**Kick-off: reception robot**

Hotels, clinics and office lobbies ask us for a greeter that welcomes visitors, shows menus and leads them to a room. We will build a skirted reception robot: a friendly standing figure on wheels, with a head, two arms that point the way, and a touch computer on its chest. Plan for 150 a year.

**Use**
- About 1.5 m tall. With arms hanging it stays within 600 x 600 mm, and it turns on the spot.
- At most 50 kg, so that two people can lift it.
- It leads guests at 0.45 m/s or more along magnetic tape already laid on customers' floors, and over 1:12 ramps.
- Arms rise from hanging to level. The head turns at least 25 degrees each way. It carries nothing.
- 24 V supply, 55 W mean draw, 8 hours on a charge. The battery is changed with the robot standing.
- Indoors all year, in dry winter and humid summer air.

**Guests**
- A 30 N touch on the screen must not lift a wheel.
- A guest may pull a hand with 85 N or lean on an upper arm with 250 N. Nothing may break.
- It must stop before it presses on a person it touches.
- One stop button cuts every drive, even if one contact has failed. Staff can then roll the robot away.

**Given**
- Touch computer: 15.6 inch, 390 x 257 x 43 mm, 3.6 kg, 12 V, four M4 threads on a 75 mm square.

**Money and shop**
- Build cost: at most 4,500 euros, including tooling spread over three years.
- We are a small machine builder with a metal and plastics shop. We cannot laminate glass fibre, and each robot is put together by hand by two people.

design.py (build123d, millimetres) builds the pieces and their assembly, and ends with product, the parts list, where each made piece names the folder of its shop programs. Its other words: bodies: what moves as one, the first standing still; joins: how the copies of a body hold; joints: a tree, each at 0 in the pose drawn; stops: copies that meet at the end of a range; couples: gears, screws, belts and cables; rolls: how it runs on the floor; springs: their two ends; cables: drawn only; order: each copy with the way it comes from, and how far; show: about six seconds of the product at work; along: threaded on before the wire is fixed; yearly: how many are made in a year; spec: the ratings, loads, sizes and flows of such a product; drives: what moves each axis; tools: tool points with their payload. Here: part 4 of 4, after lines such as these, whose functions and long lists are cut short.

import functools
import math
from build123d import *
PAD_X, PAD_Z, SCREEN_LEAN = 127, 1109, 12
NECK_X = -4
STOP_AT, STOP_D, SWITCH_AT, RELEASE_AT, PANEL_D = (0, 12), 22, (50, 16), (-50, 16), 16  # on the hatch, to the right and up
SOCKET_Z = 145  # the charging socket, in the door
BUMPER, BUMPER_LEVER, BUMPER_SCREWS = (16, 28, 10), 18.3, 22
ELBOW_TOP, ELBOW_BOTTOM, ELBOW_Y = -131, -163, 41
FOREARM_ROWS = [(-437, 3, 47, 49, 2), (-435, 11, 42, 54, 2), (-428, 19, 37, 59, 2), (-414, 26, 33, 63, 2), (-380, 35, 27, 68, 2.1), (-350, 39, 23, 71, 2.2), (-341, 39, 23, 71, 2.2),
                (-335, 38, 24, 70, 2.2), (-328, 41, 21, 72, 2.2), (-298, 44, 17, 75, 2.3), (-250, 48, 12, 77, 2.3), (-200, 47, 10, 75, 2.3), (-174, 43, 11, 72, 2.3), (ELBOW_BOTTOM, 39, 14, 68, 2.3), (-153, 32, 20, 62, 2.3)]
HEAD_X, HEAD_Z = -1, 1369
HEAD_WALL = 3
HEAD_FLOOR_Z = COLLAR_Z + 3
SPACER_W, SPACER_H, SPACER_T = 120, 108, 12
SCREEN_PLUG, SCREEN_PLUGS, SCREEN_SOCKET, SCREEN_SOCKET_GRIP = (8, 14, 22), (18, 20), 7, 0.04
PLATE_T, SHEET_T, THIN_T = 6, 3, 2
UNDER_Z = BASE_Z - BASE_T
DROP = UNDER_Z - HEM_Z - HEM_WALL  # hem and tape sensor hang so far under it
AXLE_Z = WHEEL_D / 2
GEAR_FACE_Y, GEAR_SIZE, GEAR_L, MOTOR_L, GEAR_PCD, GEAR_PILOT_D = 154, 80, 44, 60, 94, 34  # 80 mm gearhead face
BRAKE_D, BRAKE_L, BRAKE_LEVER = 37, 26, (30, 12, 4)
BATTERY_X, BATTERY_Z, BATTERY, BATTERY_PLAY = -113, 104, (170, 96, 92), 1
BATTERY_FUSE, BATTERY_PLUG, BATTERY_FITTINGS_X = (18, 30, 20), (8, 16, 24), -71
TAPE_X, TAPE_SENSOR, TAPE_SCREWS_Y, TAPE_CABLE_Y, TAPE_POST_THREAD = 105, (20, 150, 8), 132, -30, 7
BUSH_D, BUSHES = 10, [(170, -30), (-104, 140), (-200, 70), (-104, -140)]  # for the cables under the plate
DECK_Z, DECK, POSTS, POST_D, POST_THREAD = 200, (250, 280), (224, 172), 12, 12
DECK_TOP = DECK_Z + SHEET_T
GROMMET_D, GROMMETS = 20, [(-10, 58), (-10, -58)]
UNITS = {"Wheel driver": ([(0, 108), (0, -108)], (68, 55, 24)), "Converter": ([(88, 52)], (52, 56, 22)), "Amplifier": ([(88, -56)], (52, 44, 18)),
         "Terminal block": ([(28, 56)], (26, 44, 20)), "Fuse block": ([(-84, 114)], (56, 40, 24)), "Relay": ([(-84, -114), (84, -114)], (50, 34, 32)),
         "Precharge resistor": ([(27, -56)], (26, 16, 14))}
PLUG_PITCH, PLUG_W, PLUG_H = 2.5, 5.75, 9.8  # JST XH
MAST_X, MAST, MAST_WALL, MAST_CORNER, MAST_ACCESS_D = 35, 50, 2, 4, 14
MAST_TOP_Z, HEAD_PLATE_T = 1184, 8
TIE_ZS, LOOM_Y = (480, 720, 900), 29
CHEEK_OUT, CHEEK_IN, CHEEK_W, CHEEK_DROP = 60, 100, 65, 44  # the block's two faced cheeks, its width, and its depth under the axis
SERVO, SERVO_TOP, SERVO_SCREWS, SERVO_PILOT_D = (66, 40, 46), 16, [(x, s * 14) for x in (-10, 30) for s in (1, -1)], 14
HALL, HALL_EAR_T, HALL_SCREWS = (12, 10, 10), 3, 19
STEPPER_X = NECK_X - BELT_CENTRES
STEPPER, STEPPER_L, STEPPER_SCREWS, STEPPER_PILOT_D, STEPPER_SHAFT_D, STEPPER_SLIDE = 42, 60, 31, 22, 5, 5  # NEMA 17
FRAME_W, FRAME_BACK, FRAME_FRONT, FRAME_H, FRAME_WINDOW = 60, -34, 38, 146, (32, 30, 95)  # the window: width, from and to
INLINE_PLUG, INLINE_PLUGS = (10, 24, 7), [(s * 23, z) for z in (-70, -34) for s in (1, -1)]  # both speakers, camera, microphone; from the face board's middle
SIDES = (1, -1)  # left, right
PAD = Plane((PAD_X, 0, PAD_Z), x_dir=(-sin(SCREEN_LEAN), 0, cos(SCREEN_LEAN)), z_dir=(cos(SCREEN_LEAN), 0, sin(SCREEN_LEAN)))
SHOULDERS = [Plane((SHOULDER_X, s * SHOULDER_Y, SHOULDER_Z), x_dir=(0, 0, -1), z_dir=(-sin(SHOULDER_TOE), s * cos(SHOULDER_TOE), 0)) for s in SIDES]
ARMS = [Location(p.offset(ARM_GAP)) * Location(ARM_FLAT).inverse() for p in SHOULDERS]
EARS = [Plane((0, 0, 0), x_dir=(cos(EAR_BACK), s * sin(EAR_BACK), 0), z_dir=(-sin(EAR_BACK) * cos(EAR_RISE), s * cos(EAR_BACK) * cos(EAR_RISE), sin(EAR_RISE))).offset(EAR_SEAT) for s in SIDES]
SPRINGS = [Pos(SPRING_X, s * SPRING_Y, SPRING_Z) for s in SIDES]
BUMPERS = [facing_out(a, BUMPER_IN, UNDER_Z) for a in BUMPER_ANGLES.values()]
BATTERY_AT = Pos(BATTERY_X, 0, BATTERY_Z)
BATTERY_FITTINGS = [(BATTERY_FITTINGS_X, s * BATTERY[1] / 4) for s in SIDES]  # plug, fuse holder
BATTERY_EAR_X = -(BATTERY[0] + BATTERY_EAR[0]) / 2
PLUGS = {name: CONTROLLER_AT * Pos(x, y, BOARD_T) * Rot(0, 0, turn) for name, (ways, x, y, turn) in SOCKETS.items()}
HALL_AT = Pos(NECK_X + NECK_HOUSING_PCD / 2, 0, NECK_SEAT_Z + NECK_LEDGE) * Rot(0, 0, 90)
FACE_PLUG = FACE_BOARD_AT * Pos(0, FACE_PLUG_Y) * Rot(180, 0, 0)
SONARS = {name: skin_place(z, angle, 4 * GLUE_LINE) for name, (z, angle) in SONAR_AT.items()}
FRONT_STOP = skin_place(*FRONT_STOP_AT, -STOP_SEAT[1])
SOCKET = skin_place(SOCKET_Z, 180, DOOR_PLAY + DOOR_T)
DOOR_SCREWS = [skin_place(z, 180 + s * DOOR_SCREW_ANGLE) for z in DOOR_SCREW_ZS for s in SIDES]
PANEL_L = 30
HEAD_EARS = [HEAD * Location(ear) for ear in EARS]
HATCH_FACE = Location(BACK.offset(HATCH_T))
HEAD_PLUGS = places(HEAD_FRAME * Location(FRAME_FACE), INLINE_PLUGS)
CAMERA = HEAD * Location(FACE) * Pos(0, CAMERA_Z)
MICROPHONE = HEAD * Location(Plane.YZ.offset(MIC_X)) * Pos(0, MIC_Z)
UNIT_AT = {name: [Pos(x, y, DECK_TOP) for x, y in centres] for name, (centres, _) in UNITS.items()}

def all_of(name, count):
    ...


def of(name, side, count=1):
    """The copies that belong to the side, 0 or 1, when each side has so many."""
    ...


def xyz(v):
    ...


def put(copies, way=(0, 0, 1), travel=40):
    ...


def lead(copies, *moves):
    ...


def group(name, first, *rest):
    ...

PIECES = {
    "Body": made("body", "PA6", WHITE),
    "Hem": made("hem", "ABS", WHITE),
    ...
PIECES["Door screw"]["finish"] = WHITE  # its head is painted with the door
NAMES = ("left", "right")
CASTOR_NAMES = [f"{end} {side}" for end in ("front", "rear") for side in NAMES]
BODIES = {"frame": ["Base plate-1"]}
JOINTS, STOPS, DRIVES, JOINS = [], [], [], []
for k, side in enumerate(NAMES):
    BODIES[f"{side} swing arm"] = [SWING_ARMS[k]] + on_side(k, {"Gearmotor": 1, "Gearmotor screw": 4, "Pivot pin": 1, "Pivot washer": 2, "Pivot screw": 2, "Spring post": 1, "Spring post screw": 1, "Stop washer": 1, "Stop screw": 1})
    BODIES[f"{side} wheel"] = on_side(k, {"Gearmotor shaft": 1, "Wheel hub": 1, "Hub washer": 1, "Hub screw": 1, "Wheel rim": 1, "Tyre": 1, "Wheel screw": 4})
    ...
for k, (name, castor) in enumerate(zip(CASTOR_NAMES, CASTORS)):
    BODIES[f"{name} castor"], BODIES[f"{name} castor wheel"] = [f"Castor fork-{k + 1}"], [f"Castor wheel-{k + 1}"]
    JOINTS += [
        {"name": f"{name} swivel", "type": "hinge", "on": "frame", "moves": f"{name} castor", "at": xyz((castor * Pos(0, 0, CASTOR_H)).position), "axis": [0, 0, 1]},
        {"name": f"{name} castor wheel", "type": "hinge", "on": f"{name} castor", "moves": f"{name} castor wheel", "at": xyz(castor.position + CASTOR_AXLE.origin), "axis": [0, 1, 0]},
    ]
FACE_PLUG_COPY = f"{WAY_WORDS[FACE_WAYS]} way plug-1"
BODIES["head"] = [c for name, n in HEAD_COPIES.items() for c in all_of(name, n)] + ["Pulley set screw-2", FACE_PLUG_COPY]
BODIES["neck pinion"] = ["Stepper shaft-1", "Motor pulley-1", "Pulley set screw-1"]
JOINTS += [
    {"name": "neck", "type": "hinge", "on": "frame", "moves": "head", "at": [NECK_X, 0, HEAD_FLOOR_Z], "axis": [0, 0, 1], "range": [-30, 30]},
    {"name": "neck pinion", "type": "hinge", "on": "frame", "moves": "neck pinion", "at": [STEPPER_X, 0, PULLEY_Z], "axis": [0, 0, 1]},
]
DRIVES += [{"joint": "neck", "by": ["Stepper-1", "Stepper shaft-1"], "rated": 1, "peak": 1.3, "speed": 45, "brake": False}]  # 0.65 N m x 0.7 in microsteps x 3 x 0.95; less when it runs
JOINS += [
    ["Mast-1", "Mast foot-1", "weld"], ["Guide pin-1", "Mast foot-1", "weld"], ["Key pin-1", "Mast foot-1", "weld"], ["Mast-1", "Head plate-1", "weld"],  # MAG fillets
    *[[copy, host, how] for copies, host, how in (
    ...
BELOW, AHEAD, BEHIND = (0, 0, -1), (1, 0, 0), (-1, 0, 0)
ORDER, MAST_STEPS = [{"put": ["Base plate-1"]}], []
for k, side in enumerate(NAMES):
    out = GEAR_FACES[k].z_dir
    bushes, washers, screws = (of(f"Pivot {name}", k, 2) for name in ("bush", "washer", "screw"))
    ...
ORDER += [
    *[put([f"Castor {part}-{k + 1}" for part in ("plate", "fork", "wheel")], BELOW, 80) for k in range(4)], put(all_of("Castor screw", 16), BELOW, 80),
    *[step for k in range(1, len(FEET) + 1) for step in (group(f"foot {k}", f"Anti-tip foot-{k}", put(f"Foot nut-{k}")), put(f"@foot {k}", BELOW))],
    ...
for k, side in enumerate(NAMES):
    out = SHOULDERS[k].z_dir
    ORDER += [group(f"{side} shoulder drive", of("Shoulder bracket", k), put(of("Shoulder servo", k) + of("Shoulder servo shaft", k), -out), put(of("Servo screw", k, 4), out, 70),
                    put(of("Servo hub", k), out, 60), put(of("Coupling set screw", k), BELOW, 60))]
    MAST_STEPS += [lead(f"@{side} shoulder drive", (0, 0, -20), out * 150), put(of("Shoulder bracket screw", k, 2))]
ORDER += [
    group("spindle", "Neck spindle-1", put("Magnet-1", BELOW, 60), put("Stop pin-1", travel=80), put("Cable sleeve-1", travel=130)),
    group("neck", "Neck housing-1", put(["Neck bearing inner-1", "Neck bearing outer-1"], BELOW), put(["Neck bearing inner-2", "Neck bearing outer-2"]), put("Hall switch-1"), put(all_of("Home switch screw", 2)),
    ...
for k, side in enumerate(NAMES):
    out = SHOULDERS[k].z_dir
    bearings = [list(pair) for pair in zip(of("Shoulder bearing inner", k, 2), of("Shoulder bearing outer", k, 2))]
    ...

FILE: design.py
EAR_STEPS = [step for k, ear in enumerate(EARS) for step in (
    put(of("Ear ring", k), ear.z_dir), lead(of("Speaker", k), ear.z_dir * -105, (200, 0, 0)), put(of("Speaker screw", k, 4), ear.z_dir), put(of("Ear grille", k), ear.z_dir))]
ORDER += [
    group("head frame", "Head frame-1", put("Head hub-1"), put(all_of("Board pillar", 4), AHEAD), put(all_of("Pillar screw", 4), BEHIND, 90), put(all_of("Head plug", 4), AHEAD)),
    group("head", "Head shell-1", *EAR_STEPS, put("Camera-1", AHEAD, 60), lead("@head frame", (0, 0, 40), (220, 0, 0)), put(all_of("Head screw", 3), BELOW)),
    put("@head", travel=80), put("Head cross screw-1", AHEAD, 150),
    group("face board", "Face board-1", put(FACE_PLUG_COPY, BEHIND)), put("@face board", AHEAD, 150), put(all_of("Face board screw", 4), AHEAD, 150),
    group("face", "Face mask-1", put("Microphone-1", BEHIND), put("Visor rim-1", AHEAD, 80), put("Visor-1", AHEAD, 80)), put("@face", AHEAD, 150),
    group("hatch", "Hatch-1", put(["Stop button-1", "Main switch-1", "Release button-1"], BEHIND), put(["Stop button nut-1", "Main switch nut-1", "Release button nut-1"], AHEAD)),
    put("@hatch", BEHIND, 60), put(all_of("Hatch screw", 4), BEHIND),
    put("Battery-1", BEHIND, 260), lead(all_of("Battery screw", 2), (0, 0, 30), (-100, 0, 0)),
    group("door", "Service door-1", put("Charging socket-1", SOCKET.z_dir), put("Charging socket nut-1", -SOCKET.z_dir)),
    put("@door", BEHIND, 60), *[put(f"Door screw-{k + 1}", place.z_dir) for k, place in enumerate(DOOR_SCREWS)],
]


# ---------------------------------------------------------------- cables
def cable(d, finish, *points, starts_on="frame", turns_from=math.inf):
    """Straight runs between the points, with round bends; from the point turns_from on it moves with the head."""
    points = [Vector(p.position if isinstance(p, Location) else p) for p in points]
    legs = [b - a for a, b in zip(points, points[1:])]
    ways = [leg.normalized() for leg in legs]
    through = [(0, points[0], ways[0])]
    for k in range(1, len(legs)):
        half = math.radians(ways[k - 1].get_angle(ways[k])) / 2
        back = min(max(4 * d * math.tan(half), 3), *(legs[i].length * (0.95 if i in (0, len(legs) - 1) else 0.48) for i in (k - 1, k)))
        through += [(k, points[k] - ways[k - 1] * back, ways[k - 1]), (k, points[k] + ways[k] * back, ways[k])]
    through.append((len(legs), points[-1], ways[-1]))
    return {"d": d, "finish": finish, "through": [["head" if k >= turns_from else "frame" if k else starts_on, xyz(p), xyz(w)] for k, p, w in through]}


def terminal(name, x=0, y=0, copy=0):
    """A point on top of a unit on the deck."""
    return UNIT_AT[name][copy].position + Vector(x, y, UNITS[name][1][2])


def plug(name, along=0):
    """A point on top of one of the controller's plugs, so far along it."""
    return (PLUGS[name] * Pos(along, 0, PLUG_H)).position


def over(p, z):
    return p.X, p.Y, z


def arch(a, b, z):
    return a, over(a, z), over(b, z), b


def climb(start, lane, side, top):
    """From the deck through a bow that lets the mast rise, and up one of the eight lanes on its side."""
    x, z = MAST_X - 21 + 6 * lane, 320 + 6 * lane
    round_mast = [(-8, start.Y, z), (-8, side * (LOOM_Y + 20), z)] if start.X > 0 > side * start.Y else []
    return start, over(start, z), *round_mast, (x - 20, side * (LOOM_Y + 60), z), (x, side * (LOOM_Y + 60), z + 30), (x, side * LOOM_Y, z + 60), (x, side * LOOM_Y, top)


def behind_mast(a, b, z):
    return a, over(a, z), (-16, math.copysign(42, a.Y), z), (-16, math.copysign(42, b.Y), z), over(b, z), b


def to_socket(start, y):
    """Hangs in an arch, so that the door comes off with the socket."""
    x = BATTERY_X + BATTERY_EAR_X - 6
    return start, over(start, 370), (-170, 10 * y, 370), (x, y, 260), (x, y, SOCKET_Z), *local(SOCKET, (0, y, -20))


def to_sonar(name, along, *way):
    """From the shell's plug; it hangs free in the shell, and comes off with it."""
    start, sonar = plug("shell", along), SONARS[name]
    return start, over(start, way[0][2]), *way, *local(sonar, (0, 0, -38), (0, 0, -20))


def through_deck(k, offset, end, z):
    """Up through a grommet, and over to its terminal."""
    at = Vector(*GROMMETS[k]) + Vector(*offset)
    return over(at, 172), *arch(at, end, z)[1:]


def through_bush(k, x, z):
    at = Vector(*BUSHES[k]) + Vector(x, 0)
    return over(at, 48), over(at, z)


def from_bumper(k, way):
    """Out of one end of a bumper switch."""
    return local(BUMPERS[k], (0, way * BUMPER[1] / 2, -5), (0, way * 30, -5))


def to_hatch(side, at):
    """Hangs in a loop, so that the hatch comes off with its switches."""
    return (-12, side * 42, 1000), (-44, side * 20, 925), (-70, -at[0], 985), *local(HATCH_FACE, (*at, -60), (*at, -PANEL_L))


def local(frame, *points):
    return [(Location(frame) if isinstance(frame, Plane) else frame) * Pos(p) for p in points]


def to_screen(side, lane, up):
    """Round the side of the chest, so that 100 of it can be drawn out of the pad."""
    x, z, at = MAST_X - 21 + 6 * lane, PAD_Z + 24 + 8 * up, (up * SCREEN_PLUGS[0] / 2, -side * SCREEN_PLUGS[1] / 2)
    return (x, side * 100, 1040), (x, side * 100, z), (78, side * 36, z), *local(PAD, (*at, -30), (*at, SPACER_T + SCREEN_SOCKET - SCREEN_PLUG[2]))


def through_neck(row, x, y, top):
    """In a row between the two chest bolts, up the spindle's sleeve, and forward through the window of the head's frame."""
    between = NECK_X + 6 - 6 * row
    return (between, 0, 1020), (between, 0, 1100), (NECK_X + x, y, 1160), (NECK_X + x, y, HEAD_FLOOR_Z + top), (NECK_X + FRAME_FRONT + 10, y, HEAD_FLOOR_Z + top)


def from_head_plug(k, up, u=0):
    return local(HEAD_PLUGS[k], (u, 6 * up, INLINE_PLUG[2]), (u, 6 * up, INLINE_PLUG[2] + 20))


POWER, SIGNAL, MOTOR, AUDIO = "red rubber", "grey rubber", "black rubber", "blue rubber"
TWIN = ((1, POWER), (-1, MOTOR))  # two single leads side by side

# Rails: the battery (24 V 20 Ah; 21 to 29.4 V, which every unit on it takes) feeds the terminal block through its 20 A fuse. The block's poles: fused, switched, wheels, upper drives, minus.
#   Minus is bonded to the frame at a deck screw. Battery, main switch, relays and wheel drivers have 2.5 mm2 (15 A at the most); each thinner branch has its own self-resetting fuse.
#   Fused: the charging socket (2 A, fuse 5 A), and the brakes' release button (0.35 A, fuse 1 A).
#   Switched, through the main switch: converter (1.5 A), amplifier (1 A), controller, relay coils and face lights (0.5 A); fuses 3 A.
#   Wheels, through the first contacts of two relays in series: two wheel drivers (4 A each, 6 at peak). With the relays open, what a pushed wheel generates reaches nothing else.
#     Relay 1 closes first, and the resistor across relay 2's contact charges the drivers' capacitors (0.6 A at the most) before that closes.
#   Upper drives, through their second contacts in series: both servos, the stepper and both brakes, by way of the controller (2.9 A at peak, fuse 3 A, clamped by a suppressor diode).
#   12 V 5 A from the converter: touch computer, which feeds camera and microphone by USB.
#   5 V and 3.3 V from the controller's own regulators: processor, Hall switch, bumper switches, tape and ultrasonic sensors.
# Wheel gearmotors with their Hall sensors: one driver each, by the cable through the deck's grommet; the drivers take speed and direction from the controller.
# Brakes: a transistor each on the controller lifts them (0.17 A). They close whenever the relays open.
#   While the release button on the hatch is held, it lifts both through a diode, also with the robot stopped or switched off, and the robot rolls by hand; it powers no drive.
#   The controller shuts down at 22 V, which leaves charge for this. With a dead pack, the lever on each brake is reached through the door, past the battery's place.
# Shoulder servos: supply, command and angle by four cores up the mast. Neck stepper: a DRV8825 on the controller, four cores.
# Stop buttons, on hatch and belly: each has two contacts, one in each coil's circuit, in series with the other button's. The charging socket's break contact feeds both circuits.
#   Any of the three cuts all five drives, sets the brakes and leaves the computer on. A stop button does so even with one contact welded, its own or a relay's, unless the weld holds relay 1 closed:
#   the resistor across relay 2 then leaves the wheel drivers up to 4.6 W. It still needs a small relay of its own, which connects it only for a start.
#   The controller then keeps the coils off until it is reset on the screen. Before each start it reads both mirror contacts and both rails, and refuses to start on a weld.
#   Any of the four bumper switches opens the relays through the controller.
# Relay coils and face board: a transistor on the controller for each coil and each group of lights. Speakers: the amplifier, fed by the computer. Their cables twist in the neck spindle's bore.
BATTERY_TOP = BATTERY_AT.position + Vector(*BATTERY_FITTINGS[0], BATTERY[2] + BATTERY_PLUG[2])
CABLES = [
    cable(6, POWER, BATTERY_TOP, over(BATTERY_TOP, 312), *arch(Vector(-40, 10), terminal("Terminal block", -8, -16), 312)[1:]),
    cable(7, POWER, *behind_mast(terminal("Terminal block", 0, -16), terminal("Relay", 16, 8), 278)),
    cable(7, POWER, *arch(terminal("Relay", 16, -8), terminal("Relay", -16, -8, 1), 286)),
    cable(7, POWER, *arch(terminal("Relay", 8, 8, 1), terminal("Terminal block", 8, -5), 290)[:2], (92, 42, 290), over(terminal("Terminal block", 8, -5), 290), terminal("Terminal block", 8, -5)),
    cable(4, POWER, *arch(terminal("Relay", -16, 8, 1), terminal("Precharge resistor", 8), 256)),
    cable(6, POWER, *behind_mast(terminal("Terminal block", 8, -16), terminal("Wheel driver", -24, -16, 1), 266)),
    cable(6, POWER, *arch(terminal("Terminal block", 8, 16), terminal("Wheel driver", -24, -16), 262)),
    cable(7, POWER, *arch(terminal("Terminal block", -8, 5), terminal("Fuse block", 20, 12), 282)),
    cable(4, POWER, *arch(terminal("Fuse block", 12, -12), terminal("Converter", 10, 12), 296)),
    cable(4, POWER, *behind_mast(terminal("Fuse block", 4, -12), terminal("Amplifier", 14, 12), 304)),
    cable(4.5, POWER, *arch(terminal("Fuse block", -6, -12), plug("power"), 252)),
    cable(4, POWER, *to_socket(terminal("Fuse block", -18, -12), 3)),
    cable(3, SIGNAL, *to_socket(plug("shell", 9), -3)),
    cable(4, SIGNAL, *arch(terminal("Relay", -8, -8), plug("relays", -4), 255)),
    cable(4, SIGNAL, *arch(terminal("Relay", 0, 12, 1), plug("relays", 4), 250)),
    cable(3, MOTOR, *arch(terminal("Terminal block", 8, 5), Vector(POSTS[0] / 2 - 3, POSTS[1] / 2, DECK_TOP + 2), 250)),
    cable(6, POWER, *climb(terminal("Terminal block", 0, -5), 0, 1, 975), *to_hatch(1, SWITCH_AT)),
    cable(3, SIGNAL, *climb(plug("upper signals", -15), 0, -1, 975), *to_hatch(-1, STOP_AT)),
    cable(3, SIGNAL, *climb(plug("upper signals", -9), 3, -1, 935), (10, -46, 985), *to_hatch(-1, RELEASE_AT)),
    cable(4, SIGNAL, *[(TAPE_X, TAPE_CABLE_Y, z) for z in (UNDER_Z - DROP, 48)], *through_bush(0, -1.8, 150), *through_deck(1, (3, 4), plug("tape"), 246)),
    cable(3, SIGNAL, *from_bumper(0, -1), *through_bush(0, 2.2, 158), *through_deck(1, (5, -1), plug("bumpers", 2), 262)),
    cable(3, SIGNAL, *from_bumper(2, -1), *through_bush(2, 0, 268), over(plug("bumpers", -2), 268), plug("bumpers", -2)),
    *[cable(3, SIGNAL, *from_bumper(k, s), (-126, s * 192, 60), (-120, s * 156, 56), *through_bush(k, 0, 140), (-140, s * 100, 170), *arch(Vector(-140, s * 100), plug("bumpers", 7 * s), 250)[1:]) for k, s in ((1, 1), (3, -1))],
    cable(3, SIGNAL, *to_sonar("low", 5, (20, 116, 316), (165, 60, 290))),
    cable(3, SIGNAL, *to_sonar("middle", 0, (20, 125, 400), (85, 60, 430), (73, 0, 570))),
    cable(3, SIGNAL, *to_sonar("high", -4, (20, 135, 390), (90, 70, 420), (73, 16, 700))),
    cable(3, SIGNAL, *to_sonar("rear", -9, (-100, -30, 420), (-111, -2, 570))),
    cable(3, SIGNAL, plug("shell", 13), over(plug("shell", 13), 380), (20, 148, 380), (88, 88, 440), *local(FRONT_STOP, (0, 0, -PANEL_L - 18), (0, 0, -PANEL_L))),
    cable(4, MOTOR, *climb(plug("upper drives", 0), 1, 1, 950), (STEPPER_X, 22, 1010), (STEPPER_X, 15, MAST_TOP_Z - THIN_T - STEPPER_L)),
    cable(2.5, SIGNAL, *climb(plug("upper signals", 15), 4, 1, 960), (36, 54, 1020), (36, 54, 1160), (56, 54, 1170), (56, 54, 1205), *local(HALL_AT, (0, -22, 5), (0, -HALL[1] / 2, 5))),
    cable(4, POWER, *climb(terminal("Converter", -10, 4), 5, 1, 990), *to_screen(1, 5, 1)),
    cable(4, SIGNAL, *climb(plug("upper signals", -2), 6, -1, 990), *to_screen(-1, 6, -1)),
    cable(3, AUDIO, *climb(terminal("Amplifier", -14, 12), 5, -1, 990), *to_screen(-1, 5, 1)),
    cable(4, SIGNAL, *to_screen(1, 7, -1)[::-1], (56, 48, 975), (0, 48, 975), *through_neck(0, 3, 3, 88), *from_head_plug(2, -1)[::-1], turns_from=10),
    cable(4, SIGNAL, *from_head_plug(2, 1), (60, 46, HEAD_Z), (40, 40, HEAD_Z + 70), *local(CAMERA, (0, 0, -56), (0, 0, -26)), turns_from=0),
    *[cable(1.4, colour, *local(CAMERA, (u, -4, -26), (u, -4, -42)), (HEAD_X + 56 - u, u - 36, HEAD_Z + 60), (HEAD_X + 56 - u, u - 36, HEAD_Z - 10), *from_head_plug(3, 1, u)[::-1], turns_from=0) for u, colour in TWIN],
    *[cable(1.4, colour, *from_head_plug(3, -1, u), *local(MICROPHONE, (u, 0, -24), (u, 0, -1)), turns_from=0) for u, colour in TWIN],
    cable(4, SIGNAL, *climb(plug("upper signals", 7), 1, -1, 955), (0, -LOOM_Y, 980), *through_neck(1, 3, -3, 92), *local(FACE_PLUG, (0, 0, 24), (0, 0, PLUG_H)), turns_from=10),
]
for k, side in enumerate(NAMES):
    s, (x, y), arm = SIDES[k], GROMMETS[k], f"{side} swing arm"
    servo_end = SERVO[0] - SERVO_TOP
    CABLES += [
        cable(7, MOTOR, *arch(Vector(x - 4, y, AXLE_Z + 36.4), terminal("Wheel driver", 10, -14 if k else -12, k), 270), starts_on=arm),
        cable(3, MOTOR, *[(0, s * (GEAR_FACE_Y - GEAR_L - MOTOR_L - BRAKE_L / 2), z) for z in (AXLE_Z + BRAKE_D / 2, 140)], *through_deck(k, (1.5, -4.5), plug("brakes", 2 * s), 242), starts_on=arm),
        cable(4, SIGNAL, *arch(plug("wheels", -6 * s), terminal("Wheel driver", -10, -22 if k else -20, k), 256)),
        cable(5, MOTOR, *climb(plug("upper drives", 10 * s), 2, s, 945), *local(SHOULDERS[k], *[(servo_end + drop, 0, 10 - CHEEK_IN - SERVO[2]) for drop in (70, 0)])),
        cable(3, AUDIO, *climb(terminal("Amplifier", 6 - 12 * k, -12), 6 - 2 * k, s, 965), (-8, s * (LOOM_Y + 14), 990), *through_neck(2 + k, -2, 6 * s, 76), *from_head_plug(k, 1)[::-1], turns_from=10),
        *[cable(1.8, colour, *from_head_plug(k, -1, u), (40, s * 55 + u, 1320), *local(HEAD_EARS[k], (3 * u, 0, -55), (3 * u, 0, -HEAD_WALL - 27)), turns_from=0) for u, colour in TWIN],
    ]

product = {
    "name": "Skirted reception robot with chest touch screen",
    "yearly": 150,
    "pieces": PIECES,
    "bodies": BODIES,
    "joins": JOINS,
    "joints": JOINTS,
    "stops": STOPS,
    "springs": [{"copy": f"Wheel spring-{k + 1}", "from": [f"{side} swing arm", xyz(SPRINGS[k].position)], "to": ["frame", xyz(over(SPRINGS[k].position, UNDER_Z))]} for k, side in enumerate(NAMES)],
    "couples": [{"follows": "neck pinion", "drive": "neck", "between": ["Motor pulley-1", "Neck pulley-1"], "belt": "Belt-1"}],
    "drives": DRIVES,
    "tools": [{"on": f"Forearm-{k + 1}", "at": xyz((arm * Pos(0, FOREARM_ROWS[0][2], FOREARM_ROWS[0][0])).position), "payload_kg": 0} for k, arm in enumerate(ARMS)],  # the hands only point
    "rolls": {"along": [1, 0, 0], "wheels": [[f"{side} wheel", f"Tyre-{k + 1}"] for k, side in enumerate(NAMES)] + [[f"{name} castor wheel", f"Castor wheel-{k + 1}"] for k, name in enumerate(CASTOR_NAMES)]},
    "cables": CABLES,
    "order": ORDER,
    "show": [
        {"light": True, "seconds": 0.2},
        {"move": {"roll": 500}, "seconds": 1},  # the controller turns the wheels only while both arms hang
        {"move": {"neck": -30, "right shoulder": 90}, "seconds": 3},
        {"move": {"neck": 30, "right shoulder": 30, "left shoulder": 60}, "seconds": 2},
        {"move": {"neck": 0, "right shoulder": 0, "left shoulder": 0}, "seconds": 2},
        {"move": {"roll": 0}, "seconds": 2},
    ],
    "spec": {"grams": 45000, "size": [None, None, 1500], "volts": 24, "watts": 55, "run_hours": 8, "loads": [
        {"on": "Screen glass-1", "newtons": 30, "way": xyz(-PAD.z_dir)},  # a touch
        {"on": "Forearm-1", "newtons": 85, "way": [0, 1, 0], "at": xyz((ARMS[0] * Pos(0, ELBOW_Y, -420)).position)},  # a pull at the hand
        {"on": "Upper arm-2", "newtons": 250, "way": [0, 0, -1]},  # a guest leans on it
    ]},
}
